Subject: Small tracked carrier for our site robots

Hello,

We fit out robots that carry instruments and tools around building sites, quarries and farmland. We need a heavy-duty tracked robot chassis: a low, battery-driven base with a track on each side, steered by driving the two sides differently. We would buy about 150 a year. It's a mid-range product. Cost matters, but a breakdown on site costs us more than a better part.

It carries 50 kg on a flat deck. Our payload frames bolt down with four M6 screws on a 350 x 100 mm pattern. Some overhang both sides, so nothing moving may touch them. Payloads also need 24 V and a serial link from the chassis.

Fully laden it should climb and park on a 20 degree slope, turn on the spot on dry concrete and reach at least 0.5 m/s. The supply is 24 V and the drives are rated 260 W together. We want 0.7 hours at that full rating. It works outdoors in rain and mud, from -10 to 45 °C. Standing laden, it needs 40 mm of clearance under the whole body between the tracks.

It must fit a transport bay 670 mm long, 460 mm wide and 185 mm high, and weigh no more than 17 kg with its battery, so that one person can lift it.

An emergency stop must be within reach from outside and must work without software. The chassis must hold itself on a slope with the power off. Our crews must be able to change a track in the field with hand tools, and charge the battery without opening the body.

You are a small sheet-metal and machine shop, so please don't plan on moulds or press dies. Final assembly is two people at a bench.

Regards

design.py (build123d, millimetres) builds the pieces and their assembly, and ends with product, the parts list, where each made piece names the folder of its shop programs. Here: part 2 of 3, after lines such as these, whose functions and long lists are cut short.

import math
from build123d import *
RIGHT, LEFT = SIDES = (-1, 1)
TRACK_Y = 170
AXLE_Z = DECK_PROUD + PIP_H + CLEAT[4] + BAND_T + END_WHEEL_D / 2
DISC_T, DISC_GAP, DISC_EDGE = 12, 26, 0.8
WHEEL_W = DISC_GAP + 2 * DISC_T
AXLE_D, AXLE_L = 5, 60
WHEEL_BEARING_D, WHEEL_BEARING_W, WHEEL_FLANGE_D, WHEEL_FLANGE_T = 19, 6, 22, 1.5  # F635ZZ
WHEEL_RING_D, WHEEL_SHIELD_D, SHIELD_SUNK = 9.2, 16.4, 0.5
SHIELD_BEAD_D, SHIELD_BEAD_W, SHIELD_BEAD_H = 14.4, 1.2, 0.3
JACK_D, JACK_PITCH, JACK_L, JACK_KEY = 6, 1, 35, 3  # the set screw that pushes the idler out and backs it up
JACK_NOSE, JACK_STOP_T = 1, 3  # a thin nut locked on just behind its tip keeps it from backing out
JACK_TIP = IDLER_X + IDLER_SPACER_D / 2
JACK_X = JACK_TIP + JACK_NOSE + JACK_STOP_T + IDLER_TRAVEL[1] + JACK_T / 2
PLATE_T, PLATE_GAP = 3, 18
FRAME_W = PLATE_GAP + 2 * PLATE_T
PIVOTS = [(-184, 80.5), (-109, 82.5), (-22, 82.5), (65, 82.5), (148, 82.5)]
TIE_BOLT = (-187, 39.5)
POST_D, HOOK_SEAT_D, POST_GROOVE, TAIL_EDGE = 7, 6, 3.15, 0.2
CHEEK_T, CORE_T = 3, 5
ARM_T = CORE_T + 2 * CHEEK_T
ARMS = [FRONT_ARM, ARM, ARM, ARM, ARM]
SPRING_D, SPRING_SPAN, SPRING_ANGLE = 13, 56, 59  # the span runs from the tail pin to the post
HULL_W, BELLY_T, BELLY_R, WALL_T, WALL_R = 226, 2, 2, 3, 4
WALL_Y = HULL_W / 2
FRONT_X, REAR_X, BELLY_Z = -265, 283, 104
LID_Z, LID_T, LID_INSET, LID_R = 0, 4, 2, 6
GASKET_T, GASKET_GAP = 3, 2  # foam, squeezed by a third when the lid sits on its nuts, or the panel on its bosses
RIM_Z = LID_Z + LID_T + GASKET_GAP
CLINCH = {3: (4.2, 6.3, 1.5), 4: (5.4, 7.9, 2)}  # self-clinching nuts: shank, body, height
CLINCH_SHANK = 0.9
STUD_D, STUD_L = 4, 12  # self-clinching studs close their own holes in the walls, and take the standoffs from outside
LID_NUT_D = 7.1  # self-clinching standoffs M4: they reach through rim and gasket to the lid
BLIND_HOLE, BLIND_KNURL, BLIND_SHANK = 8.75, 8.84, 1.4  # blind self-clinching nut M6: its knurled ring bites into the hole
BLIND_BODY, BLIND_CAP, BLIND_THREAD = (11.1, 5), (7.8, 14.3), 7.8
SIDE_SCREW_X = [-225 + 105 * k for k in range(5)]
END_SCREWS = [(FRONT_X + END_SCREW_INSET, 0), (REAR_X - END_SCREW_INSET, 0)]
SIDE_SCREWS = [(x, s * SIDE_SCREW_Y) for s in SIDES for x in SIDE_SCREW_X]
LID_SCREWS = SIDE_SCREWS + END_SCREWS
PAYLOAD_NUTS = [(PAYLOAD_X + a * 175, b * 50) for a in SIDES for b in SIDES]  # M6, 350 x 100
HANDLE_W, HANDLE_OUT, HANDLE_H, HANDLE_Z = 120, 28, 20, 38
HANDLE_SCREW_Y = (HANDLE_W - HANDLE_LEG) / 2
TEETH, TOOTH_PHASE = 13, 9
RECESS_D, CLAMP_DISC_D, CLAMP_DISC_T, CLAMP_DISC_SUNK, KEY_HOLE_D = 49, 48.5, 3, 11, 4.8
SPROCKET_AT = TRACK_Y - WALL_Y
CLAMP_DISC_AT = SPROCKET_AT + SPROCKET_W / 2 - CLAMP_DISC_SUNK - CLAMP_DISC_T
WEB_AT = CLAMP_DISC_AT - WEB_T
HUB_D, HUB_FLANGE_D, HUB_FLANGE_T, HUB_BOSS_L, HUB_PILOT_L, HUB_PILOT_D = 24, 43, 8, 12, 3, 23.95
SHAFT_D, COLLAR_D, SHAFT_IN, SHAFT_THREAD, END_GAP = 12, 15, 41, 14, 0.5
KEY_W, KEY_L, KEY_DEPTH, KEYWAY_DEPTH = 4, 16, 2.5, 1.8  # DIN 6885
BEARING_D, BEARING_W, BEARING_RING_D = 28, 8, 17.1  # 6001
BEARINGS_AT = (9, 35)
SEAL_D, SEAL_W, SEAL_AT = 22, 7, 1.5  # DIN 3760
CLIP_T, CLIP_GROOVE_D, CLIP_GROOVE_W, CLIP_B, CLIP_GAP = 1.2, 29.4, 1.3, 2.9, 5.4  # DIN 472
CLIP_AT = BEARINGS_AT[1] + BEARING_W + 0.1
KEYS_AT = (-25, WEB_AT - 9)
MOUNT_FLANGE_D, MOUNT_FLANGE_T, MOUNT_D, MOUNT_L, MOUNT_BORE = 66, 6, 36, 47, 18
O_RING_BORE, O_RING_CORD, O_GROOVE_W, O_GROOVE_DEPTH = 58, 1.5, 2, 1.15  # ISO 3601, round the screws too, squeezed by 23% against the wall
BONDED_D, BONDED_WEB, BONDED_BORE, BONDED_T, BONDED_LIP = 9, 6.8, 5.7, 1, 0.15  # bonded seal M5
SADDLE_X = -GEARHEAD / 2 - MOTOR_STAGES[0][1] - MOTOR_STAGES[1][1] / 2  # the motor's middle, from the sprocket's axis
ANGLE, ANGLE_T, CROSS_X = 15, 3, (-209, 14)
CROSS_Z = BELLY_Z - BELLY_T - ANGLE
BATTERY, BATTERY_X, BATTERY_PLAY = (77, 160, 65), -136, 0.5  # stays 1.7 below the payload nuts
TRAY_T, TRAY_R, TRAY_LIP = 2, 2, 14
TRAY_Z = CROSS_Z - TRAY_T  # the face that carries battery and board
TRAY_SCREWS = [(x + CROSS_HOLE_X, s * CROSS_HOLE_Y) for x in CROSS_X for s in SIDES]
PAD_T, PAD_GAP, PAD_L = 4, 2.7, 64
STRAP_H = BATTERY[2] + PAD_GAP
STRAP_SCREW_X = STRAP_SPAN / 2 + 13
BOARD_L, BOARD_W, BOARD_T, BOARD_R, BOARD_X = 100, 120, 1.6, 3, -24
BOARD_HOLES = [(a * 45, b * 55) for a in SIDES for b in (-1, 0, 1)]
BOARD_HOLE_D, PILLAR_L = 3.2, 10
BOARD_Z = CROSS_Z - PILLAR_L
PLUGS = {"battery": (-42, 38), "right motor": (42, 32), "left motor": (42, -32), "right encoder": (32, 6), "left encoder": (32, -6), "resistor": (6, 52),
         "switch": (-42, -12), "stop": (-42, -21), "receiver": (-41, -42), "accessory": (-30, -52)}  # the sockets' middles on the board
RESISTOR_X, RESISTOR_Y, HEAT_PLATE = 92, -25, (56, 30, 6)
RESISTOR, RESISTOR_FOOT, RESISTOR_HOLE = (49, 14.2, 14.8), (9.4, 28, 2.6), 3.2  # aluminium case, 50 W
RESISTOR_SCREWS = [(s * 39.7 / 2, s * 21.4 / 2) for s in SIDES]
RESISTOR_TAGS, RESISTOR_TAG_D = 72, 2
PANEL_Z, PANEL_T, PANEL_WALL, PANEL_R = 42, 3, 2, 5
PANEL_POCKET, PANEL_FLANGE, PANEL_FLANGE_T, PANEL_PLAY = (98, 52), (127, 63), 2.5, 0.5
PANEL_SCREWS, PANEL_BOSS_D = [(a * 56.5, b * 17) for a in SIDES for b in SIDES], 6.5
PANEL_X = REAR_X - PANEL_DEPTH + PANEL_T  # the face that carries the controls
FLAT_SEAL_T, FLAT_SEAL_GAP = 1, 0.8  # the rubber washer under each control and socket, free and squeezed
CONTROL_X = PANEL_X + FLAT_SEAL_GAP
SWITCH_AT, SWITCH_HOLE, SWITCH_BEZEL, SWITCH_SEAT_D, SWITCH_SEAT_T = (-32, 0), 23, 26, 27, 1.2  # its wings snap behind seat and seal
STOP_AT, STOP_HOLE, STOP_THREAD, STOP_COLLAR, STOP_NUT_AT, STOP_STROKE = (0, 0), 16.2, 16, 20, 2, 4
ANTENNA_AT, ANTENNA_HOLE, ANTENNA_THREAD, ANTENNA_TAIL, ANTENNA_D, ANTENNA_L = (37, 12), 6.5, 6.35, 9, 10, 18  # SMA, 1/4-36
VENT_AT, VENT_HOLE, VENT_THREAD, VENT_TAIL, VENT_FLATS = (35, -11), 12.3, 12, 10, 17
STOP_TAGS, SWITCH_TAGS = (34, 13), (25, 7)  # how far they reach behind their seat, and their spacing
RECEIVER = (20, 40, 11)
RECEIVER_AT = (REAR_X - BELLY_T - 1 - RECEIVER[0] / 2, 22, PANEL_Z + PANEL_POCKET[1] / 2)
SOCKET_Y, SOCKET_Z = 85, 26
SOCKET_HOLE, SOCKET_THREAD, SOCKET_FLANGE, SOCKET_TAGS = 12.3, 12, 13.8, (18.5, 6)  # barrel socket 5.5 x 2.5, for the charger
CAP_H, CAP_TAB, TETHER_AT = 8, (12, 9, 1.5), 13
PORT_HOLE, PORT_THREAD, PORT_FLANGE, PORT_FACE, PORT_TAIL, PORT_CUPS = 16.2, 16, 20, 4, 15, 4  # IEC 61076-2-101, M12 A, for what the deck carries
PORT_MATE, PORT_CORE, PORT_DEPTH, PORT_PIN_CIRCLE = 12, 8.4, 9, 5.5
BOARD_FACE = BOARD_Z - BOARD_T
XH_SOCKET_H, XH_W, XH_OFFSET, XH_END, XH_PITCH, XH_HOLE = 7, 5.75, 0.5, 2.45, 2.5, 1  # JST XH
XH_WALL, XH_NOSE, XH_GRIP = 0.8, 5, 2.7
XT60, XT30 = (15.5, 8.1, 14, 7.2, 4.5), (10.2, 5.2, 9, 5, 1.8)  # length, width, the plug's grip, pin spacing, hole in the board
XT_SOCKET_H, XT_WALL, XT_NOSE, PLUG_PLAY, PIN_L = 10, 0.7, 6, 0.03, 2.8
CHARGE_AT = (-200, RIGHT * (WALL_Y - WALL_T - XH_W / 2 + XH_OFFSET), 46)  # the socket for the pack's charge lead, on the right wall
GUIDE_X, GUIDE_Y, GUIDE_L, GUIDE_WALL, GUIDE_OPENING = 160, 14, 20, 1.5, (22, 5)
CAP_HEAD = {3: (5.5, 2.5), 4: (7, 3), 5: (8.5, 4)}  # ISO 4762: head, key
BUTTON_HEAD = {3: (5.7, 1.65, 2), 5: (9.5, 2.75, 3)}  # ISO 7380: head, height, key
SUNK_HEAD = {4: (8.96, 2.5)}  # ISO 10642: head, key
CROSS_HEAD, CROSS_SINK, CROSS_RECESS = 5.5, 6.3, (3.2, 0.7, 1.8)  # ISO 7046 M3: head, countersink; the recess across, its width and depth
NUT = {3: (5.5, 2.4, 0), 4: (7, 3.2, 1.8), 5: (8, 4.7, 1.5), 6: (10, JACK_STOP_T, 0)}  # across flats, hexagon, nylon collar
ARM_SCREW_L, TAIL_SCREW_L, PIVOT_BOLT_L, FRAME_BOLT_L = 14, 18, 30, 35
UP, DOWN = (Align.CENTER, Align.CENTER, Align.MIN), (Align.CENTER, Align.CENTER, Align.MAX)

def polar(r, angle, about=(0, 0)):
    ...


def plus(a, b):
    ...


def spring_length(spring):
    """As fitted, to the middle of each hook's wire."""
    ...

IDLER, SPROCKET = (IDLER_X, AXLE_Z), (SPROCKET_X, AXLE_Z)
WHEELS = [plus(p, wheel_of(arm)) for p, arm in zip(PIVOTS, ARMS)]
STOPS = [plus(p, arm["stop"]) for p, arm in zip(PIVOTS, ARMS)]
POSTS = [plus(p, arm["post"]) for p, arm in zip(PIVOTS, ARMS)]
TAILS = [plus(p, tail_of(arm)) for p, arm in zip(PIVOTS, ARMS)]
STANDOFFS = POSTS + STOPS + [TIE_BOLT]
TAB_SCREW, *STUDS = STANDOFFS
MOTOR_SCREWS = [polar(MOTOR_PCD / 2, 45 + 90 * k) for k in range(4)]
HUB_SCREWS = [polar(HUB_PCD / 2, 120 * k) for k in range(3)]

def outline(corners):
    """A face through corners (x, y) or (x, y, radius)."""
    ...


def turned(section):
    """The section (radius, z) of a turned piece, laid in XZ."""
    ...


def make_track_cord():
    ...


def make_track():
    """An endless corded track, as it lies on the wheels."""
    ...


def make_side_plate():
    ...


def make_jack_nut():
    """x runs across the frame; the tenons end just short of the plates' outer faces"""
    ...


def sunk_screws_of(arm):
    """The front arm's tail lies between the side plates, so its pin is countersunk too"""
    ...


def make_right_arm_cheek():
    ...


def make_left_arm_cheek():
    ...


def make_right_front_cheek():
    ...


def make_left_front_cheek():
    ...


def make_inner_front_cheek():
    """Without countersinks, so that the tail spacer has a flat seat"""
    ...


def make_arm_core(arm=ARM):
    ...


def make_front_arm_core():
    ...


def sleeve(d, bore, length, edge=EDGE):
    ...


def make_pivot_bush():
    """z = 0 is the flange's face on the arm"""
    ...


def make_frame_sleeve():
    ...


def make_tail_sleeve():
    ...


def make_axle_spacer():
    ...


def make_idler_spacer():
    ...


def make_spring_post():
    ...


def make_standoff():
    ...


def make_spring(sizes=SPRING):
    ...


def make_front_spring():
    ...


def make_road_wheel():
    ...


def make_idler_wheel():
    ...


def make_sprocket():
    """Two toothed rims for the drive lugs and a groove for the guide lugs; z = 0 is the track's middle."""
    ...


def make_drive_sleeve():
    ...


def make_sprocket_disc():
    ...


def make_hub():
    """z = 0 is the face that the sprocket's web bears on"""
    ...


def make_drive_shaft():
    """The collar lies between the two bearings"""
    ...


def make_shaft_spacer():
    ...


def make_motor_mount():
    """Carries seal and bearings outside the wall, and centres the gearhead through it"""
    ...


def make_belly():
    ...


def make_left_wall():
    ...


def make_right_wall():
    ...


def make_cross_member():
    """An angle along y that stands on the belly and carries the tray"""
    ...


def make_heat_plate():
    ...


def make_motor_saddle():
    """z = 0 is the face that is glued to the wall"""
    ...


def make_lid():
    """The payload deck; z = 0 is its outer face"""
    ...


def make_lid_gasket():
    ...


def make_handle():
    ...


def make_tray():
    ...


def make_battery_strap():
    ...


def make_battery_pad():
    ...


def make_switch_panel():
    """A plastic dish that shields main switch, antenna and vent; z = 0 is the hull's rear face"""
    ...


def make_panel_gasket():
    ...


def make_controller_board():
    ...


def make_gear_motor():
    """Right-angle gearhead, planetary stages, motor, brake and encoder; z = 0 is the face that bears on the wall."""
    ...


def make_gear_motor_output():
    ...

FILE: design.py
def make_wheel_bearing_outer():
    """With its shields; the flange's face is z = 0."""
    bore, shield, bead = WHEEL_RING_D / 2 + 0.1, WHEEL_SHIELD_D / 2, SHIELD_BEAD_D / 2
    with BuildPart() as ring:
        revolve(turned([(bore, -SHIELD_SUNK), (bead - SHIELD_BEAD_W, -SHIELD_SUNK), (bead - SHIELD_BEAD_W / 2, SHIELD_BEAD_H - SHIELD_SUNK), (bead, -SHIELD_SUNK),
                        (shield, -SHIELD_SUNK), (shield, 0), (WHEEL_FLANGE_D / 2, 0), (WHEEL_FLANGE_D / 2, -WHEEL_FLANGE_T), (WHEEL_BEARING_D / 2, -WHEEL_FLANGE_T),
                        (WHEEL_BEARING_D / 2, -WHEEL_BEARING_W), (shield, -WHEEL_BEARING_W), (shield, SHIELD_SUNK - WHEEL_BEARING_W), (bore, SHIELD_SUNK - WHEEL_BEARING_W)]), Axis.Z)
    return ring.part


def plain_ring(d, bore, height):
    with BuildPart() as ring:
        with BuildSketch():
            Circle(d / 2)
            Circle(bore / 2, mode=Mode.SUBTRACT)
        extrude(amount=height)
    return ring.part


def make_wheel_bearing_inner():
    return plain_ring(WHEEL_RING_D, AXLE_D + 0.02, -WHEEL_BEARING_W)


def make_shaft_bearing_outer():
    return sleeve(BEARING_D, BEARING_RING_D + 0.2, BEARING_W)


def make_shaft_bearing_inner():
    return plain_ring(BEARING_RING_D, SHAFT_D, BEARING_W)


def make_shaft_seal():
    r, h = SHAFT_D / 2, (SEAL_D - SHAFT_D) / 2
    case = [(0.93, 0), (1, 0.1), (1, 0.9), (0.93, 1), (0.76, 1), (0.72, 0.95), (0.72, 0.28)]
    lip = [(0.3, 0.28), (0.25, 0.42), (0.4, 0.6), (0.36, 0.88), (0.3, 0.95), (0.23, 0.95), (-0.03, 0.72), (0.205, 0.28), (0.22, 0)]
    with BuildPart() as seal:
        revolve(turned([(r + a * h, b * SEAL_W) for a, b in case] + [(r + a * SEAL_W, b * SEAL_W) for a, b in lip]), Axis.Z)
    return seal.part


def make_o_ring():
    with BuildPart() as ring:
        Torus((O_RING_BORE + O_RING_CORD) / 2, O_RING_CORD / 2)
    return ring.part


def make_bonded_seal_lip():
    """Stands a little proud of its steel ring on both sides until the screw is tight."""
    bore, web = BONDED_BORE / 2, BONDED_WEB / 2 - 0.01
    half = [(bore, 0.3 * BONDED_T), (bore + 0.25 * (web - bore), -BONDED_LIP), ((bore + web) / 2, -BONDED_LIP), (web, 0)]
    with BuildPart() as lip:
        revolve(turned(half + [(r, BONDED_T - z) for r, z in half[::-1]]), Axis.Z)
    return lip.part


def flat_seal(d, bore):
    """Under a control or socket, whose seat is z = 0."""
    with BuildPart() as seal:
        with BuildSketch(Plane.XY.offset(-FLAT_SEAL_GAP / 2)):
            Circle(d / 2)
            Circle(bore / 2, mode=Mode.SUBTRACT)
        extrude(amount=FLAT_SEAL_T / 2, both=True)
    return seal.part


def thin_nut(flats, thread, height):
    with BuildPart() as nut:
        with BuildSketch():
            RegularPolygon(flats / 2, 6, major_radius=False, rotation=30)
            Circle(thread / 2, mode=Mode.SUBTRACT)
        extrude(amount=-height)
    return nut.part


def make_circlip():
    outer = CLIP_GROOVE_D / 2
    eyes = [polar(outer - CLIP_B, -90 + s * 24) for s in SIDES]
    with BuildPart() as clip:
        with BuildSketch():
            Circle(outer)
            Circle(outer - CLIP_B, mode=Mode.SUBTRACT)
            with Locations(*eyes):
                Circle(1.9)
                Circle(1, mode=Mode.SUBTRACT)
            Rectangle(CLIP_GAP, 2 * outer, align=(Align.CENTER, Align.MAX), mode=Mode.SUBTRACT)
        extrude(amount=CLIP_T)
    return clip.part


def make_key():
    with BuildPart() as key:
        with BuildSketch():
            SlotOverall(KEY_L, KEY_W)
        extrude(amount=KEY_W)
        chamfer(key.faces().filter_by(Axis.Z).edges(), 0.2)
    return key.part


def rounded_box(size, radius):
    with BuildPart() as box:
        Box(*size, align=UP)
        fillet(box.edges(), radius)
    return box.part


def make_battery():
    return rounded_box(BATTERY, 4)


def make_receiver():
    return rounded_box(RECEIVER, 1)


def make_brake_resistor():
    with BuildPart() as resistor:
        Box(*RESISTOR, align=UP)
        chamfer(resistor.edges().filter_by(Axis.X).group_by(Axis.Z)[-1], 3)
        for x, y in RESISTOR_SCREWS:
            with Locations((x, math.copysign(RESISTOR_FOOT[1] / 4, y))):
                Box(RESISTOR_FOOT[0], RESISTOR_FOOT[1] / 2, RESISTOR_FOOT[2], align=UP)
        with Locations(*RESISTOR_SCREWS):
            Hole(RESISTOR_HOLE / 2)
        with Locations((0, 0, RESISTOR[2] / 2)):
            Cylinder(RESISTOR_TAG_D / 2, RESISTOR_TAGS, rotation=(0, 90, 0))
    return resistor.part


def make_stop_button_body():
    """16 mm emergency stop; the collar seats at z = 0."""
    with BuildPart() as body:
        Cylinder(STOP_COLLAR / 2, 5, align=UP)
        fillet(body.edges().group_by(Axis.Z)[-1], 1.2)
        Cylinder(STOP_THREAD / 2, 9.5, align=DOWN)
        with Locations((0, 0, 5)):
            Hole(6.7, 5)
    return body.part


def make_stop_button_head():
    with BuildPart() as head:
        with Locations((0, 0, 27)):
            Cylinder(15, 14, align=DOWN)
        fillet(head.edges().group_by(Axis.Z)[-1], 7)
        fillet(head.edges().group_by(Axis.Z)[0], 1.5)
        with Locations((0, 0, 4)):
            Cylinder(6.6, 20, align=UP)
    return head.part


def make_stop_button_nut():
    with BuildPart() as nut:
        with BuildSketch(Plane.XY.offset(-STOP_NUT_AT)):
            Circle(STOP_COLLAR / 2)
            with PolarLocations(STOP_COLLAR / 2, 12):
                Circle(1, mode=Mode.SUBTRACT)
            Circle(STOP_THREAD / 2, mode=Mode.SUBTRACT)
        extrude(amount=-4)
    return nut.part


def make_stop_button_contacts():
    with BuildPart() as contacts:
        with Locations((0, 0, -9.5)):
            Box(20, 20, 6, align=DOWN)
            Box(17.3, 17.8, 18.5, align=DOWN)
        with Locations((0, 0, -STOP_TAGS[0])):
            with GridLocations(0, STOP_TAGS[1], 1, 2):
                Box(2.8, 0.5, 6, align=UP)
    return contacts.part


def make_main_switch_body():
    """Round snap-in rocker switch; the bezel seats at z = 0."""
    r, behind = SWITCH_HOLE / 2 - 0.15, -FLAT_SEAL_GAP - SWITCH_SEAT_T
    with BuildPart() as body:
        Cylinder(SWITCH_BEZEL / 2, 2.2, align=UP)
        fillet(body.edges().group_by(Axis.Z)[-1], 1.1)
        Cylinder(r, 17, align=DOWN)
        for s in SIDES:  # sprung wings
            wing = [(r - 1, behind), (r + 0.7, behind), (r + 0.7, behind - 1), (r - 0.2, -16), (r - 1, -16)]
            extrude(Plane.XZ * outline([(s * x, z) for x, z in wing]), amount=2.5, both=True)
        Sphere(9.8, mode=Mode.SUBTRACT)
        with Locations((0, 0, -SWITCH_TAGS[0])):
            with GridLocations(0, SWITCH_TAGS[1], 1, 2):
                Box(6.3, 0.8, 8, align=UP)
    return body.part


def make_main_switch_rocker():
    with BuildPart() as rocker:
        with Locations(Rot(10, 0, 0)):
            Sphere(9.6)
            with Locations((0, 0, -4.8)):
                Box(20, 20, 10, align=DOWN, mode=Mode.SUBTRACT)
            for s, align in ((1, Align.MIN), (-1, Align.MAX)):
                with Locations(Location((0, 0, 2), (s * 10, 0, 0))):
                    Box(30, 30, 20, align=(Align.CENTER, align, Align.MIN), mode=Mode.SUBTRACT)
    return rocker.part


def make_charge_socket():
    """Barrel socket 5.5 x 2.5; the flange seats at z = 0."""
    with BuildPart() as socket:
        Cylinder(SOCKET_THREAD / 2, 14, align=DOWN)
        Cylinder(SOCKET_FLANGE / 2, 2, align=UP)
        with Locations((0, 0, 2)):
            Hole(3.15, 10)
        with Locations((0, 0, -8)):
            Cylinder(1.25, 9, align=UP)
        with Locations((0, 0, -SOCKET_TAGS[0])):
            with GridLocations(0, SOCKET_TAGS[1], 1, 2):
                Box(2.2, 0.4, 4.5, align=UP)
    return socket.part


def rubber_cap(grips, height):
    """Stretched over a bezel or flange of that diameter."""
    bore, wall = grips / 2 - 0.2, 0.8
    with BuildPart() as cap:
        revolve(turned([(bore, 0), (bore + wall, 0), (bore + wall, height, 1.5), (0, height), (0, height - wall), (bore, height - wall, 1.5 - wall)]), Axis.Z)
    return cap.part


def make_socket_cap():
    """With a tab to pull it by."""
    length, width, t = CAP_TAB
    with BuildPart() as cap:
        add(rubber_cap(SOCKET_FLANGE, CAP_H))
        with BuildSketch(Plane.XY.offset(CAP_H - t)):
            with Locations((SOCKET_FLANGE / 2 + length / 2 - t, 0)):
                RectangleRounded(length + 2 * t, width, width / 3)
        extrude(amount=t)
    return cap.part


def make_socket_seal():
    """The ring at the other end of the cap's tether."""
    with BuildPart() as ring:
        add(flat_seal(SOCKET_FLANGE + 2, SOCKET_THREAD))
        with Locations((-(TETHER_AT + SOCKET_FLANGE / 2) / 2, 0)):
            Box(TETHER_AT - SOCKET_FLANGE / 2, 3, FLAT_SEAL_GAP, align=DOWN)
    return ring.part


def make_accessory_port():
    """M12 socket with four contacts; its hexagon seats at z = 0."""
    with BuildPart() as port:
        Cylinder(PORT_THREAD / 2, PORT_TAIL, align=DOWN)
        with BuildSketch():
            RegularPolygon(PORT_FLANGE / 2, 6, major_radius=False)
        extrude(amount=PORT_FACE)
        with BuildSketch(Plane.XY.offset(PORT_FACE)):
            Circle(PORT_MATE / 2)
            Circle(PORT_CORE / 2, mode=Mode.SUBTRACT)
            with PolarLocations(PORT_PIN_CIRCLE / 2, 4, 45):
                Circle(0.5)
        extrude(amount=-PORT_DEPTH, mode=Mode.SUBTRACT)
        with BuildSketch(Plane.XY.offset(-PORT_TAIL)):
            with PolarLocations(PORT_PIN_CIRCLE / 2, 4, 45):
                Circle(0.7)
        extrude(amount=-PORT_CUPS)
    return port.part


def make_port_cap():
    with BuildPart() as cap:
        with BuildSketch():
            Circle(PORT_THREAD / 2)
            with PolarLocations(PORT_THREAD / 2, 12):
                Circle(0.8, mode=Mode.SUBTRACT)
        extrude(amount=PORT_FACE)
        add(plain_ring(PORT_MATE, PORT_CORE + 0.6, -6))
    return cap.part


def make_antenna():
    with BuildPart() as antenna:
        Cylinder(ANTENNA_D / 2, ANTENNA_L, align=UP)
        fillet(antenna.edges().group_by(Axis.Z)[-1], 3)
        Cylinder(ANTENNA_THREAD / 2, ANTENNA_TAIL, align=DOWN)
    return antenna.part


def make_vent():
    """Air passes a membrane under the hood, water does not."""
    with BuildPart() as vent:
        with BuildSketch():
            RegularPolygon(VENT_FLATS / 2, 6, major_radius=False)
        extrude(amount=3)
        Cylinder(VENT_FLATS / 2 - 0.5, 7.5, align=UP)
        fillet(vent.edges().group_by(Axis.Z)[-1], 1.5)
        Cylinder(VENT_THREAD / 2, VENT_TAIL, align=DOWN)
        with Locations((0, 0, 5)):
            Cylinder(3, VENT_TAIL + 5, align=DOWN, mode=Mode.SUBTRACT)
            for angle in (0, 90):
                Box(VENT_FLATS, 3, 1.2, rotation=(0, 0, angle), align=DOWN, mode=Mode.SUBTRACT)
    return vent.part


def keyed(sizes, inset=0):
    """The section of an XT connector: two cut corners let it go in one way only."""
    length, width = sizes[:2]
    with BuildSketch() as section:
        Rectangle(width - 2 * inset, length - 2 * inset)
        chamfer(section.vertices().group_by(Axis.Y)[0], width / 4)
    return section.sketch


def power_socket(sizes):
    *_, spacing, hole = sizes
    with BuildPart() as socket:
        extrude(keyed(sizes), amount=XT_SOCKET_H)
        extrude(Plane.XY.offset(XT_SOCKET_H) * keyed(sizes, XT_WALL), amount=-XT_NOSE, mode=Mode.SUBTRACT)
        with GridLocations(0, spacing, 1, 2):
            Cylinder(hole / 2 - 0.1, PIN_L, align=DOWN)
    return socket.part


def power_plug(sizes):
    with BuildPart() as plug:
        extrude(keyed(sizes), amount=sizes[2])
        extrude(keyed(sizes, XT_WALL + PLUG_PLAY), amount=0.5 - XT_NOSE)
    return plug.part


def shrouded(ways, inset=0):
    """The section of a JST XH connector; inside the shroud, a rib on one side keys it."""
    with BuildSketch() as section:
        with Locations((0, -XH_OFFSET)):
            Rectangle((ways - 1) * XH_PITCH + 2 * (XH_END - inset), XH_W - 2 * inset)
            if inset:
                with Locations((0, XH_W / 2)):
                    Rectangle(2 * inset, 2 * inset + XH_WALL, mode=Mode.SUBTRACT)
    return section.sketch


def signal_socket(ways, on_board=True):
    with BuildPart() as socket:
        extrude(shrouded(ways), amount=XH_SOCKET_H)
        extrude(Plane.XY.offset(XH_SOCKET_H) * shrouded(ways, XH_WALL), amount=-XH_NOSE, mode=Mode.SUBTRACT)
        if on_board:
            with GridLocations(XH_PITCH, 0, ways, 1):
                Cylinder(XH_HOLE / 2 - 0.1, PIN_L, align=DOWN)
    return socket.part


def signal_plug(ways):
    with BuildPart() as plug:
        extrude(shrouded(ways), amount=XH_GRIP)
        extrude(shrouded(ways, XH_WALL + PLUG_PLAY), amount=0.5 - XH_NOSE)
    return plug.part


def make_cable_clip():
    width, height = GUIDE_OPENING
    with BuildPart() as clip:
        Box(GUIDE_L, width + 2 * GUIDE_WALL, height + 2 * GUIDE_WALL, align=UP)
        fillet(clip.edges().filter_by(Axis.X).group_by(Axis.Z)[-1], GUIDE_WALL)
        with Locations((0, 0, GUIDE_WALL)):
            Box(GUIDE_L, width, height, align=UP, mode=Mode.SUBTRACT)
            with Locations((0, width / 2, 2)):  # the wires are pushed in here
                Box(GUIDE_L, 2 * GUIDE_WALL, 1.2, align=UP, mode=Mode.SUBTRACT)
    return clip.part


def screw(head, d, length, key):
    """A socket screw from its head's section, listed from the shank outward and up to the top face."""
    top = head[-1][1]
    with BuildPart() as part:
        revolve(turned([(0, -length), (0.39 * d, -length), (d / 2, 0.12 * d - length), *head, (0, top)]), Axis.Z)
        with BuildSketch(Plane.XY.offset(top)):
            RegularPolygon(key / 2, 6, major_radius=False)
        extrude(amount=-0.6 * key, mode=Mode.SUBTRACT)
    return part.part


def cap_screw(d, length):
    head, key = CAP_HEAD[d]
    return screw([(d / 2, 0), (head / 2, 0), (head / 2, 0.9 * d), (0.45 * head, d)], d, length, key)


def button_screw(d, length):
    head, height, key = BUTTON_HEAD[d]
    return screw([(d / 2, 0), (head / 2, 0), (head / 2, 0.15 * height), (0.39 * head, 0.75 * height, 0.4 * d), (0.21 * head, height)], d, length, key)


def countersunk_screw(d, length):
    head, key = SUNK_HEAD[d]
    return screw([(d / 2, (d - head) / 2), (head / 2, 0)], d, length, key)


def cross_recessed_screw(d, length):
    across, width, depth = CROSS_RECESS
    with BuildPart() as part:
        revolve(turned([(0, -length), (0.39 * d, -length), (d / 2, 0.12 * d - length), (d / 2, (d - CROSS_SINK) / 2),
                        (CROSS_HEAD / 2, (CROSS_HEAD - CROSS_SINK) / 2), (CROSS_HEAD / 2, 0), (0, 0)]), Axis.Z)
        for plane in (Plane.XZ, Plane.YZ):
            extrude(plane * outline([(across / 2, 0), (-across / 2, 0), (-width, -depth), (width, -depth)]), amount=width / 2, both=True, mode=Mode.SUBTRACT)
    return part.part


def set_screw(d, length, key):
    return screw([(d / 2, 0)], d, length, key)


def make_wall_stud():
    """Its head lies flush in the sheet"""
    with BuildPart() as stud:
        Cylinder(STUD_D / 2, STUD_L, align=UP)
        chamfer(stud.faces().sort_by(Axis.Z)[-1].edges(), 0.12 * STUD_D)
    return stud.part


def hex_nut(d):
    """M3 is a plain nut and M6 a thin one; M4 and M5 have a nylon collar."""
    flats, height, collar = NUT[d]
    with BuildPart() as nut:
        with BuildSketch():
            RegularPolygon(flats / 2, 6, major_radius=False)
        extrude(amount=height)
        if collar:
            with Locations((0, 0, height)):
                Cone(0.47 * flats, 0.4 * flats, collar, align=UP)
        Hole(d / 2)
    return nut.part


def clinch_nut(d):
    shank, body, height = CLINCH[d]
    with BuildPart() as nut:
        Cylinder(body / 2, height, align=UP)
        Cylinder(shank / 2, CLINCH_SHANK, align=DOWN)
        Hole(d / 2)
    return nut.part


def make_payload_nut():
    """Closed at its end, so that rain on the deck stays out."""
    with BuildPart() as nut:
        for d, height in (BLIND_BODY, BLIND_CAP):
            Cylinder(d / 2, height, align=UP)
        Cylinder(BLIND_KNURL / 2, BLIND_SHANK, align=DOWN)
        with Locations((0, 0, -BLIND_SHANK)):
            Cylinder(6 / 2, BLIND_CAP[1], align=UP, mode=Mode.SUBTRACT)
    return nut.part


# ---------------------------------------------------------------- places

def plate_at(side, point, out=0):
    """A plate that stands along the robot, so far outside the track's middle."""
    return Location((point[0], side * (TRACK_Y + out), point[1]), (90, 0, 0))


def outward(side, point, out):
    """A round piece whose z points out of the robot, so far outside the track's middle."""
    return Location((point[0], side * (TRACK_Y + out), point[1]), (-90 * side, 0, 0))


def inward(side, point, out):
    return outward(side, point, out) * Rot(180, 0, 0)


def on_mount(side, at):
    return outward(side, SPROCKET, at - SPROCKET_AT)


def on_shaft(side, at):
    return on_mount(side, at) * Rot(0, 0, -side * TOOTH_PHASE)


def spring_ends(k):
    beyond = (spring_length(ARMS[k]["spring"]) - SPRING_SPAN) / 2
    return polar(-beyond, SPRING_ANGLE, TAILS[k]), polar(beyond, SPRING_ANGLE, POSTS[k])


def spring_at(side, k):
    x, z = spring_ends(k)[0]
    return Location((x, side * TRACK_Y, z), (0, 90 - SPRING_ANGLE, 0))


def along_frame(side, x):
    """Between the side plates at the idler's height, with z toward the rear."""
    return Plane((x, side * TRACK_Y, AXLE_Z), (0, 1, 0), (1, 0, 0)).location


def hanging(x, y, z):
    """Inside the hull, with z toward the deck."""
    return Location((x, y, z), (180, 0, 0))


def on_socket(name, height):
    x, y = PLUGS[name]
    return hanging(BOARD_X + x, -y, BOARD_FACE - height)


def on_charge_socket(height):
    return Plane(CHARGE_AT, (0, 0, 1), (1, 0, 0)).offset(height).location


def on_rear(y, z, x):
    return Plane((x, y, PANEL_Z + z), (0, 1, 0), (1, 0, 0)).location


def on_front(side, out):
    return Plane((FRONT_X - out, side * SOCKET_Y, SOCKET_Z), (0, -1, 0), (-1, 0, 0)).location


def on_belly(height):
    return hanging(RESISTOR_X, RESISTOR_Y, BELLY_Z - BELLY_T - height)


STATIONS = [(side, k) for side in SIDES for k in range(len(PIVOTS))]
REAR_STATIONS = [(side, k) for side, k in STATIONS if k]
AXLES = [(side, WHEELS[k]) for side, k in STATIONS] + [(side, IDLER) for side in SIDES]
DISCS = [(side, point, half) for side, point in AXLES for half in (1, -1)]  # the outer disc, then the inner one
ROAD_DISCS, IDLER_DISCS = DISCS[:2 * len(STATIONS)], DISCS[2 * len(STATIONS):]
DISC_Y = (DISC_GAP + DISC_T) / 2
WHEEL_BEARINGS = [(outward if face > 0 else inward)(side, point, half * DISC_Y + face * DISC_T / 2) for side, point, half in DISCS for face in (1, -1)]
ARM_SCREWS = [(side, k, plus(PIVOTS[k], p)) for side, k in STATIONS for p in sunk_screws_of(ARMS[k])]
FRAME_BOLTS = [(side, point) for side in SIDES for point in STANDOFFS]
FRAME_SLEEVES = [(side, point) for side in SIDES for point in PIVOTS + STOPS + [TIE_BOLT]]
HANDLE_SEATS = [Location((FRONT_X + BELLY_T, s * HANDLE_SCREW_Y, HANDLE_Z), (0, 90, 0)) for s in SIDES]
MOTOR_SEATS = [on_mount(side, MOUNT_FLANGE_T) * Pos(x, y) for side in SIDES for x, y in MOTOR_SCREWS]
CHEEK_Y = (CORE_T + CHEEK_T) / 2
ORIGIN = (0, 0)

if __name__ == "__main__":
    track, side_plate, standoff, spring = make_track(), make_side_plate(), make_standoff(), make_spring()
    track_cord, front_spring, drive_sleeve, o_ring = make_track_cord(), make_front_spring(), make_drive_sleeve(), make_o_ring()

    jack_nut, jack_screw, jack_stop = make_jack_nut(), set_screw(JACK_D, JACK_L, JACK_KEY), hex_nut(JACK_D)
    right_cheek, left_cheek, arm_core = make_right_arm_cheek(), make_left_arm_cheek(), make_arm_core()
    inner_front_cheek, front_core = make_inner_front_cheek(), make_front_arm_core()
    pivot_bush, frame_sleeve, tail_sleeve, spring_post = make_pivot_bush(), make_frame_sleeve(), make_tail_sleeve(), make_spring_post()
    road_wheel, idler_wheel, axle_spacer, idler_spacer = make_road_wheel(), make_idler_wheel(), make_axle_spacer(), make_idler_spacer()
    wheel_outer, wheel_inner = make_wheel_bearing_outer(), make_wheel_bearing_inner()
    sprocket, sprocket_disc, hub, shaft, mount = make_sprocket(), make_sprocket_disc(), make_hub(), make_drive_shaft(), make_motor_mount()
    shaft_outer, shaft_inner, shaft_spacer = make_shaft_bearing_outer(), make_shaft_bearing_inner(), make_shaft_spacer()
    motor, motor_output, seal, circlip, key = make_gear_motor(), make_gear_motor_output(), make_shaft_seal(), make_circlip(), make_key()
    cross_member, wall_stud, motor_saddle = make_cross_member(), make_wall_stud(), make_motor_saddle()
    axle_bolt, idler_bolt, pivot_bolt, frame_bolt = cap_screw(5, AXLE_L), button_screw(5, AXLE_L), cap_screw(4, PIVOT_BOLT_L), cap_screw(4, FRAME_BOLT_L)
    arm_screw, tail_screw, wall_screw, hub_screw = cross_recessed_screw(3, ARM_SCREW_L), cap_screw(4, TAIL_SCREW_L), cap_screw(4, 12), cap_screw(4, 20)
    motor_screw, short_screw, tray_screw = cap_screw(5, 20), cap_screw(5, 12), cap_screw(4, 8)
    lid_screw, small_screw, resistor_screw = countersunk_screw(4, 10), button_screw(3, 10), cap_screw(3, 8)
    arm_nut, pivot_nut, axle_nut = hex_nut(3), hex_nut(4), hex_nut(5)
    panel_nut, sheet_nut, payload_nut = clinch_nut(3), clinch_nut(4), make_payload_nut()
    idler_washer, end_washer = plain_ring(10, 5.3, 1), plain_ring(15, 5.3, 1.2)
    lid_nut, end_lid_nut = plain_ring(LID_NUT_D, 4, WALL_T + GASKET_GAP), plain_ring(LID_NUT_D, 4, BELLY_T + GASKET_GAP)
    bonded_ring, bonded_lip = plain_ring(BONDED_D, BONDED_WEB, BONDED_T), make_bonded_seal_lip()
    front_spacer, pillar = plain_ring(HOOK_SEAT_D, 3.2, CORE_T), plain_ring(CLINCH[3][0], 3, PILLAR_L)
    motor_socket, motor_plug, encoder_plug, switch_plug = power_socket(XT30), power_plug(XT30), signal_plug(6), signal_plug(2)
    encoder_socket, switch_socket = signal_socket(6), signal_socket(2)
    assembly = Compound(children=[
        Location() * make_belly(),  # Belly-1
        Location() * make_right_wall(),  # Right wall-1
        Location() * make_left_wall(),  # Left wall-1
        *[Location((x, 0, CROSS_Z)) * cross_member for x in CROSS_X],  # Cross member
        *[Location((x, y, CROSS_Z + ANGLE_T)) * sheet_nut for x, y in TRAY_SCREWS],  # Tray nut
        on_belly(0) * make_heat_plate(),  # Heat plate-1
        Location((FRONT_X, 0, HANDLE_Z)) * make_handle(),  # Handle-1
        *[seat * Pos(0, 0, BONDED_T) * short_screw for seat in HANDLE_SEATS],  # Handle screw with thread lock
        *[seat * bonded_ring for seat in HANDLE_SEATS + MOTOR_SEATS],  # Bonded seal ring
        *[seat * bonded_lip for seat in HANDLE_SEATS + MOTOR_SEATS],  # Bonded seal lip
        *[hanging(x, y, RIM_Z + WALL_T) * lid_nut for x, y in SIDE_SCREWS],  # Lid nut
        *[hanging(x, y, RIM_Z + BELLY_T) * end_lid_nut for x, y in END_SCREWS],  # End lid nut
        Location((0, 0, RIM_Z - GASKET_T)) * make_lid_gasket(),  # Lid gasket-1
        Location((0, 0, LID_Z)) * make_lid(),  # Lid-1
        *[hanging(x, y, LID_Z) * lid_screw for x, y in LID_SCREWS],  # Lid screw with thread lock
        *[Location((x, y, LID_Z + LID_T)) * payload_nut for x, y in PAYLOAD_NUTS],  # Payload nut

        *[plate_at(side, ORIGIN) * track for side in SIDES],  # Track
        *[plate_at(side, ORIGIN) * track_cord for side in SIDES],  # Track cord
        *[plate_at(side, ORIGIN, half * (PLATE_GAP + PLATE_T) / 2) * side_plate for side in SIDES for half in (1, -1)],  # Side plate
        *[inward(side, point, -FRAME_W / 2) * standoff for side, point in FRAME_BOLTS],  # Standoff
        *[outward(side, point, FRAME_W / 2) * frame_bolt for side, point in FRAME_BOLTS],  # Frame bolt with thread lock
        *[inward(side, TAB_SCREW, WALL_Y - WALL_T - TRACK_Y) * wall_screw for side in SIDES],  # Wall screw with thread lock
        *[outward(side, point, WALL_Y - WALL_T - TRACK_Y) * wall_stud for side in SIDES for point in STUDS],  # Wall stud with thread lock
        *[outward(side, point, -PLATE_GAP / 2) * frame_sleeve for side, point in FRAME_SLEEVES],  # Frame sleeve
        *[outward(side, POSTS[k], -PLATE_GAP / 2) * spring_post for side, k in STATIONS],  # Spring post
        *[outward(side, PIVOTS[k], FRAME_W / 2) * pivot_bolt for side, k in STATIONS],  # Pivot bolt
        *[inward(side, PIVOTS[k], -FRAME_W / 2) * pivot_nut for side, k in STATIONS],  # Pivot nut
        *[along_frame(side, JACK_X) * jack_nut for side in SIDES],  # Jack nut
        *[along_frame(side, JACK_TIP + JACK_L) * jack_screw for side in SIDES],  # Jack screw with thread lock
        *[along_frame(side, JACK_TIP + JACK_NOSE) * jack_stop for side in SIDES],  # Jack stop nut

        plate_at(RIGHT, PIVOTS[0], CHEEK_Y) * make_right_front_cheek(),  # Right front cheek-1
        plate_at(LEFT, PIVOTS[0], CHEEK_Y) * make_left_front_cheek(),  # Left front cheek-1
        *[plate_at(side, PIVOTS[0], -CHEEK_Y) * inner_front_cheek for side in SIDES],  # Inner front cheek
        *[plate_at(RIGHT, pivot, half * CHEEK_Y) * right_cheek for pivot in PIVOTS[1:] for half in (1, -1)],  # Right arm cheek
        *[plate_at(LEFT, pivot, half * CHEEK_Y) * left_cheek for pivot in PIVOTS[1:] for half in (1, -1)],  # Left arm cheek
        *[plate_at(side, PIVOTS[0]) * front_core for side in SIDES],  # Front arm core
        *[plate_at(side, PIVOTS[k]) * arm_core for side, k in REAR_STATIONS],  # Arm core
        *[(outward if half > 0 else inward)(side, PIVOTS[k], half * ARM_T / 2) * pivot_bush for side, k in STATIONS for half in (1, -1)],  # Pivot bush
        *[outward(side, point, ARM_T / 2) * arm_screw for side, _, point in ARM_SCREWS],  # Arm screw with thread lock
        *[inward(side, point, -ARM_T / 2) * arm_nut for side, _, point in ARM_SCREWS],  # Arm nut
        *[outward(side, TAILS[0], -CORE_T / 2) * front_spacer for side in SIDES],  # Front tail spacer
        *[outward(side, TAILS[k], -CORE_T / 2) * tail_sleeve for side, k in REAR_STATIONS],  # Tail sleeve
        *[outward(side, TAILS[k], ARM_T / 2) * tail_screw for side, k in REAR_STATIONS],  # Tail screw
        *[inward(side, TAILS[k], -ARM_T / 2) * pivot_nut for side, k in REAR_STATIONS],  # Tail nut
        *[spring_at(side, 0) * front_spring for side in SIDES],  # Front spring
        *[spring_at(side, k) * spring for side, k in REAR_STATIONS],  # Spring

        *[outward(side, point, half * DISC_Y - DISC_T / 2) * road_wheel for side, point, half in ROAD_DISCS],  # Road wheel
        *[outward(side, point, half * DISC_Y - DISC_T / 2) * idler_wheel for side, point, half in IDLER_DISCS],  # Idler wheel
        *[place * wheel_outer for place in WHEEL_BEARINGS],  # Wheel bearing outer ring
        *[place * wheel_inner for place in WHEEL_BEARINGS],  # Wheel bearing inner ring
        *[(outward if half > 0 else inward)(side, point, half * ARM_T / 2) * axle_spacer for side, point, half in ROAD_DISCS],  # Axle spacer
        *[outward(side, IDLER, -PLATE_GAP / 2) * idler_spacer for side in SIDES],  # Idler spacer
        *[(outward if half > 0 else inward)(side, point, half * FRAME_W / 2) * idler_washer for side, point, half in IDLER_DISCS],  # Idler washer
        *[outward(side, WHEELS[k], WHEEL_W / 2) * axle_bolt for side, k in STATIONS],  # Axle bolt
        *[outward(side, IDLER, WHEEL_W / 2) * idler_bolt for side in SIDES],  # Idler bolt
        *[inward(side, point, -WHEEL_W / 2) * axle_nut for side, point in AXLES],  # Axle nut

        *[on_mount(side, -WALL_T) * Pos(SADDLE_X, 0) * motor_saddle for side in SIDES],  # Motor saddle
        *[on_mount(side, -WALL_T) * motor for side in SIDES],  # Gear motor
        *[on_shaft(side, -WALL_T) * motor_output for side in SIDES],  # Gear motor output
        *[on_mount(side, 0) * mount for side in SIDES],  # Motor mount
        *[on_mount(side, O_GROOVE_DEPTH / 2) * o_ring for side in SIDES],  # Mount O-ring
        *[seat * Pos(0, 0, BONDED_T) * motor_screw for seat in MOTOR_SEATS],  # Motor screw with thread lock
        *[on_mount(side, SEAL_AT) * seal for side in SIDES],  # Shaft seal
        *[on_mount(side, at) * shaft_outer for side in SIDES for at in BEARINGS_AT],  # Shaft bearing outer ring
        *[on_mount(side, at) * shaft_inner for side in SIDES for at in BEARINGS_AT],  # Shaft bearing inner ring
        *[on_mount(side, CLIP_AT) * circlip for side in SIDES],  # Circlip
        *[on_shaft(side, 0) * shaft for side in SIDES],  # Drive shaft
        *[on_shaft(side, at) * Location((SHAFT_D / 2 - KEY_DEPTH, 0, 0), (0, 90, 0)) * key for side in SIDES for at in KEYS_AT],  # Key
        *[on_shaft(side, BEARINGS_AT[1] + BEARING_W) * shaft_spacer for side in SIDES],  # Shaft spacer
        *[on_shaft(side, WEB_AT) * hub for side in SIDES],  # Hub
        *[on_shaft(side, WEB_AT + HUB_PILOT_L) * end_washer for side in SIDES],  # End washer
        *[on_shaft(side, WEB_AT + HUB_PILOT_L + 1.2) * short_screw for side in SIDES],  # End screw with thread lock
        *[on_shaft(side, SPROCKET_AT) * sprocket for side in SIDES],  # Sprocket
        *[on_shaft(side, WEB_AT) * Pos(x, y) * drive_sleeve for side in SIDES for x, y in HUB_SCREWS],  # Drive sleeve
        *[on_shaft(side, CLAMP_DISC_AT) * sprocket_disc for side in SIDES],  # Sprocket disc
        *[on_shaft(side, CLAMP_DISC_AT + CLAMP_DISC_T) * Pos(x, y) * hub_screw for side in SIDES for x, y in HUB_SCREWS],  # Hub screw with thread lock

        Location() * make_tray(),  # Tray-1
        *[hanging(x, y, TRAY_Z) * tray_screw for x, y in TRAY_SCREWS],  # Tray screw with thread lock
        *[Location((BATTERY_X + s * STRAP_SCREW_X, 0, CROSS_Z)) * sheet_nut for s in SIDES],  # Strap nut
        hanging(BATTERY_X, 0, TRAY_Z) * make_battery(),  # Battery-1
        hanging(BATTERY_X, 0, TRAY_Z - STRAP_H + PAD_T) * make_battery_pad(),  # Battery pad-1
        hanging(BATTERY_X, 0, TRAY_Z) * make_battery_strap(),  # Battery strap-1
        *[hanging(BATTERY_X + s * STRAP_SCREW_X, 0, TRAY_Z - TRAY_T) * tray_screw for s in SIDES],  # Strap screw with thread lock
        *[hanging(BOARD_X, 0, CROSS_Z) * Pos(x, y) * pillar for x, y in BOARD_HOLES],  # Board pillar
        hanging(BOARD_X, 0, BOARD_Z) * make_controller_board(),  # Controller board-1
        *[hanging(BOARD_X, 0, BOARD_FACE) * Pos(x, y) * small_screw for x, y in BOARD_HOLES],  # Board screw with thread lock
        on_belly(HEAT_PLATE[2]) * make_brake_resistor(),  # Brake resistor-1
        *[on_belly(HEAT_PLATE[2] + RESISTOR_FOOT[2]) * Pos(x, y) * resistor_screw for x, y in RESISTOR_SCREWS],  # Resistor screw with thread lock

        on_rear(0, 0, REAR_X) * make_switch_panel(),  # Switch panel-1
        on_rear(0, 0, REAR_X) * make_panel_gasket(),  # Panel gasket-1
        *[on_rear(y, z, REAR_X - BELLY_T) * Rot(180, 0, 0) * panel_nut for y, z in PANEL_SCREWS],  # Panel nut
        *[on_rear(y, z, REAR_X + GASKET_GAP + PANEL_FLANGE_T) * small_screw for y, z in PANEL_SCREWS],  # Panel screw with thread lock
        on_rear(*STOP_AT, CONTROL_X) * make_stop_button_body(),  # Emergency stop button body-1
        on_rear(*STOP_AT, CONTROL_X) * make_stop_button_head(),  # Emergency stop button head-1
        on_rear(*STOP_AT, CONTROL_X) * flat_seal(STOP_COLLAR, STOP_THREAD),  # Emergency stop button seal-1
        on_rear(*STOP_AT, PANEL_X - PANEL_T + STOP_NUT_AT) * make_stop_button_nut(),  # Emergency stop button nut-1
        on_rear(*STOP_AT, CONTROL_X) * make_stop_button_contacts(),  # Emergency stop button contacts-1
        on_rear(*SWITCH_AT, CONTROL_X) * make_main_switch_body(),  # Main switch body-1
        on_rear(*SWITCH_AT, CONTROL_X) * make_main_switch_rocker(),  # Main switch rocker-1
        on_rear(*SWITCH_AT, CONTROL_X) * flat_seal(SWITCH_BEZEL, SWITCH_HOLE),  # Main switch seal-1
        on_rear(*SWITCH_AT, CONTROL_X) * rubber_cap(SWITCH_BEZEL, 8),  # Switch boot-1
        on_rear(*ANTENNA_AT, CONTROL_X) * make_antenna(),  # Antenna-1
        on_rear(*ANTENNA_AT, CONTROL_X) * flat_seal(ANTENNA_D, ANTENNA_THREAD),  # Antenna seal-1
        on_rear(*ANTENNA_AT, PANEL_X - PANEL_T) * thin_nut(8, ANTENNA_THREAD, 2),  # Antenna nut-1
        on_rear(*VENT_AT, CONTROL_X) * make_vent(),  # Membrane vent-1
        on_rear(*VENT_AT, CONTROL_X) * flat_seal(VENT_FLATS, VENT_THREAD),  # Membrane vent seal-1
        on_rear(*VENT_AT, PANEL_X - PANEL_T) * thin_nut(VENT_FLATS, VENT_THREAD, 4),  # Membrane vent nut-1
        on_front(RIGHT, FLAT_SEAL_GAP) * make_charge_socket(),  # Charge socket-1
        on_front(RIGHT, FLAT_SEAL_GAP) * make_socket_seal(),  # Socket seal-1
        on_front(RIGHT, -BELLY_T) * thin_nut(14, SOCKET_THREAD, 4),  # Charge socket nut-1
        on_front(RIGHT, FLAT_SEAL_GAP) * make_socket_cap(),  # Socket cap-1
        on_front(LEFT, FLAT_SEAL_GAP) * make_accessory_port(),  # Accessory port-1
        on_front(LEFT, FLAT_SEAL_GAP) * flat_seal(PORT_FLANGE, PORT_THREAD),  # Accessory port seal-1
        on_front(LEFT, -BELLY_T) * thin_nut(19, PORT_THREAD, 3),  # Accessory port nut-1
        on_front(LEFT, FLAT_SEAL_GAP + PORT_FACE) * make_port_cap(),  # Accessory port cap-1
        Location(RECEIVER_AT) * make_receiver(),  # Radio receiver-1
        hanging(GUIDE_X, GUIDE_Y, BELLY_Z - BELLY_T) * make_cable_clip(),  # Cable clip-1
        on_socket("battery", 0) * power_socket(XT60),  # Battery socket-1
        *[on_socket(f"{hand} motor", 0) * motor_socket for hand in ("right", "left")],  # Motor socket
        on_socket("battery", XT_SOCKET_H) * power_plug(XT60),  # Battery plug-1
        *[on_socket(f"{hand} motor", XT_SOCKET_H) * motor_plug for hand in ("right", "left")],  # Motor plug
        *[on_socket(f"{hand} encoder", 0) * encoder_socket for hand in ("right", "left")],  # Encoder socket
        *[on_socket(name, 0) * switch_socket for name in ("switch", "stop")],  # Switch socket
        on_socket("receiver", 0) * signal_socket(3),  # Receiver socket-1
        *[on_socket(f"{hand} encoder", XH_SOCKET_H) * encoder_plug for hand in ("right", "left")],  # Encoder plug
        *[on_socket(name, XH_SOCKET_H) * switch_plug for name in ("switch", "stop")],  # Switch plug
        on_socket("receiver", XH_SOCKET_H) * signal_plug(3),  # Receiver plug-1
        on_socket("resistor", 0) * motor_socket,  # Resistor socket-1
        on_socket("resistor", XT_SOCKET_H) * motor_plug,  # Resistor plug-1
        on_socket("accessory", 0) * signal_socket(4),  # Accessory socket-1
        on_socket("accessory", XH_SOCKET_H) * signal_plug(4),  # Accessory plug-1
        on_charge_socket(0) * signal_socket(2, on_board=False),  # Charge lead socket-1
        on_charge_socket(XH_SOCKET_H) * switch_plug,  # Charge lead plug-1
    ])

    # ------------------------------------------------------------ product

    HAND = {RIGHT: "right", LEFT: "left"}
    X, Y, Z = [1, 0, 0], [0, 1, 0], [0, 0, 1]
    AHEAD, DECK = [-1, 0, 0], [0, 0, -1]

    def copies(name, count, first=0):
        return [f"{name}-{k + 1}" for k in range(first, first + count)]

    def share(name, each, k):
        """The k-th lot of a piece's copies."""
        return copies(name, each, each * k)

    def where(name, rows, wanted):
        return [f"{name}-{k + 1}" for k, row in enumerate(rows) if wanted(*row)]

    def at(side, point, out=0):
        return [point[0], side * (TRACK_Y + out), point[1]]

    def put(names, way=None, travel=0):
        return {"put": names, "from": way, "travel": travel} if way else {"put": names}

    def lead_in(names, *path):
        return {"put": names, "path": list(path)}

    def station_name(side, k):
        return f"{HAND[side]} arm {k + 1}"

    def wheel_name(side, point, half):
        return f"{HAND[side]} {'outer' if half > 0 else 'inner'} " + ("idler" if point == IDLER else f"road wheel {WHEELS.index(point) + 1}")

    def disc_name(n):
        return f"Road wheel-{n + 1}" if n < len(ROAD_DISCS) else f"Idler wheel-{n + 1 - len(ROAD_DISCS)}"

    def arm_pieces(side, k):
        """Outer cheek, inner cheek, core, tail sleeve and spring."""
        hand = HAND[side].title()
        if k == 0:
            n = SIDES.index(side)
            return f"{hand} front cheek-1", *[f"{name}-{n + 1}" for name in ("Inner front cheek", "Front arm core", "Front tail spacer", "Front spring")]
        n = REAR_STATIONS.index((side, k))
        return *share(f"{hand} arm cheek", 2, k - 1), *[f"{name}-{n + 1}" for name in ("Arm core", "Tail sleeve", "Spring")]

    def arm_fasteners(side, k):
        """Screws and nuts."""
        screws, nuts = (where(name, ARM_SCREWS, lambda s, j, _: (s, j) == (side, k)) for name in ("Arm screw with thread lock", "Arm nut"))
        if k:
            n = REAR_STATIONS.index((side, k))
            return screws + share("Tail screw", 1, n), nuts + share("Tail nut", 1, n)
        return screws, nuts

    def frame_sleeve_at(side, point):
        return f"Frame sleeve-{FRAME_SLEEVES.index((side, point)) + 1}"

    def sealed_screw(screw_copy, seal_number, tip):
        """A screw with its bonded seal pushed on from the tip."""
        return {"group": f"sealed screw {seal_number}", "steps": [put([screw_copy]), put([f"Bonded seal {part}-{seal_number}" for part in ("ring", "lip")], tip, 25)]}

    bodies, joints, stops, joins, couples, springs, bends, order = {"hull": []}, [], [], [], [], [], [], []

    # hull: unbroken TIG welds, which also close the rims' gaps and reliefs; ground flush outside
    walls, cross_members = ["Right wall-1", "Left wall-1"], copies("Cross member", 2)
    joins += [[wall, other, "weld"] for wall in walls for other in ["Belly-1", *cross_members]] + [["Heat plate-1", "Belly-1", "weld"]]
    joins += [[nut, wall, "press"] for n, wall in enumerate(walls) for nut in share("Lid nut", len(SIDE_SCREW_X), n) + share("Wall stud with thread lock", len(STUDS), n)]
    joins += [[nut, sheet, "press"] for name, count, sheet in (("End lid nut", 2, "Belly-1"), ("Panel nut", 4, "Belly-1"), ("Payload nut", 4, "Lid-1"), ("Strap nut", 2, "Tray-1"),
                                                               ("Board pillar", len(BOARD_HOLES), "Tray-1")) for nut in copies(name, count)]
    joins += [[nut, member, "press"] for n, member in enumerate(cross_members) for nut in share("Tray nut", 2, n)]  # all these nuts and studs are clinched: the sheet flows into their undercut
    joins += [["Lid gasket-1", "Lid-1", "glue"], ["Panel gasket-1", "Switch panel-1", "glue"], ["Battery pad-1", "Battery strap-1", "glue"],
              ["Radio receiver-1", "Switch panel-1", "glue"], ["Cable clip-1", "Belly-1", "glue"], ["Charge lead socket-1", "Right wall-1", "glue"]]  # self-adhesive, or on double-sided tape
    joins += [[saddle, wall, "glue"] for saddle, wall in zip(copies("Motor saddle", 2), walls)]  # heat-conducting epoxy
    sockets, plugs = ([copy for name, count in (("Battery", 1), ("Receiver", 1), ("Resistor", 1), ("Accessory", 1), ("Motor", 2), ("Encoder", 2), ("Switch", 2))
                       for copy in copies(f"{name} {half}", count)] for half in ("socket", "plug"))
    joins.append(["Switch boot-1", "Main switch body-1", "press"])  # stretched over the bezel
    joins += [["Main switch body-1", "Switch panel-1", "snap"], *[[socket, "Controller board-1", "solder"] for socket in sockets]]
    order += [put(["Belly-1"]), lead_in(copies("End lid nut", 2), [0, 0, 10], [0, 130, 0]), lead_in(copies("Panel nut", 4), [-10, 0, 0], [0, 180, 0]), put(["Heat plate-1"], DECK, 110)]
    for n, member in enumerate(cross_members):
        order += [{"group": f"cross member {n + 1}", "steps": [put([member]), put(share("Tray nut", 2, n), Z, 20)]}, put([f"@cross member {n + 1}"], DECK, 110)]
    for n, side in enumerate(SIDES):
        order += [{"group": f"{HAND[side]} wall", "steps": [put([walls[n]]), lead_in(share("Lid nut", len(SIDE_SCREW_X), n), [0, 0, 10], [0, -side * 30, 0]),
                                                            put(share("Wall stud with thread lock", len(STUDS), n), [0, -side, 0], 40)]},
                  put([f"@{HAND[side]} wall"], [0, side, 0], 40)]
    order += [put(["Handle-1"], AHEAD, 30), *[sealed_screw(screw_copy, k + 1, AHEAD) for k, screw_copy in enumerate(copies("Handle screw with thread lock", 2))],
              lead_in([f"@sealed screw {k + 1}" for k in range(len(HANDLE_SEATS))], [40, 0, 0], [0, 0, -50])]

    # wheel discs, each with two bearings
    for n in range(len(DISCS)):
        out = [0, DISCS[n][0], 0]
        rings = list(zip(share("Wheel bearing outer ring", 2, n), share("Wheel bearing inner ring", 2, n)))
        joins += [[outer, disc_name(n), "press"] for outer, _ in rings]
        order.append({"group": f"disc {n + 1}", "steps": [put([disc_name(n)]), put(list(rings[0]), out, 15), put(list(rings[1]), [0, -out[1], 0], 15)]})

    for n, (side, k) in enumerate(STATIONS):
        arm, out, back = station_name(side, k), [0, side, 0], [0, -side, 0]
        outer, inner, core, tail_pin, coil = arm_pieces(side, k)
        screws, nuts = arm_fasteners(side, k)
        bushes = share("Pivot bush", 2, n)
        bodies[arm] = [outer, inner, core, tail_pin, *bushes, *screws, *nuts, *share("Axle spacer", 2, n), f"Axle bolt-{n + 1}", f"Axle nut-{n + 1}",
                       *share("Wheel bearing inner ring", 4, n)]
        joints.append({"name": arm, "type": "hinge", "on": "hull", "moves": arm, "at": at(side, PIVOTS[k]), "axis": Y, "range": list(ARMS[k]["range"])})
        stops += [{"joint": arm, "at": end, "between": [core, frame_sleeve_at(side, STOPS[k])]} for end in ARMS[k]["range"]]
        springs.append({"copy": coil, "from": [arm, at(side, spring_ends(k)[0])], "to": ["hull", at(side, spring_ends(k)[1])]})
        joins += [[bush, piece, "press"] for bush, plate in zip(bushes, (outer, inner)) for piece in (plate, core)]
        order.append({"group": arm, "steps": [put([inner]), put([core, tail_pin], out, 20), put([coil], out, 20), put([outer], out, 20),
                                              put(bushes[:1], out, 15), put(bushes[1:], back, 15), put(screws, out, 25), put(nuts, back, 15)]})
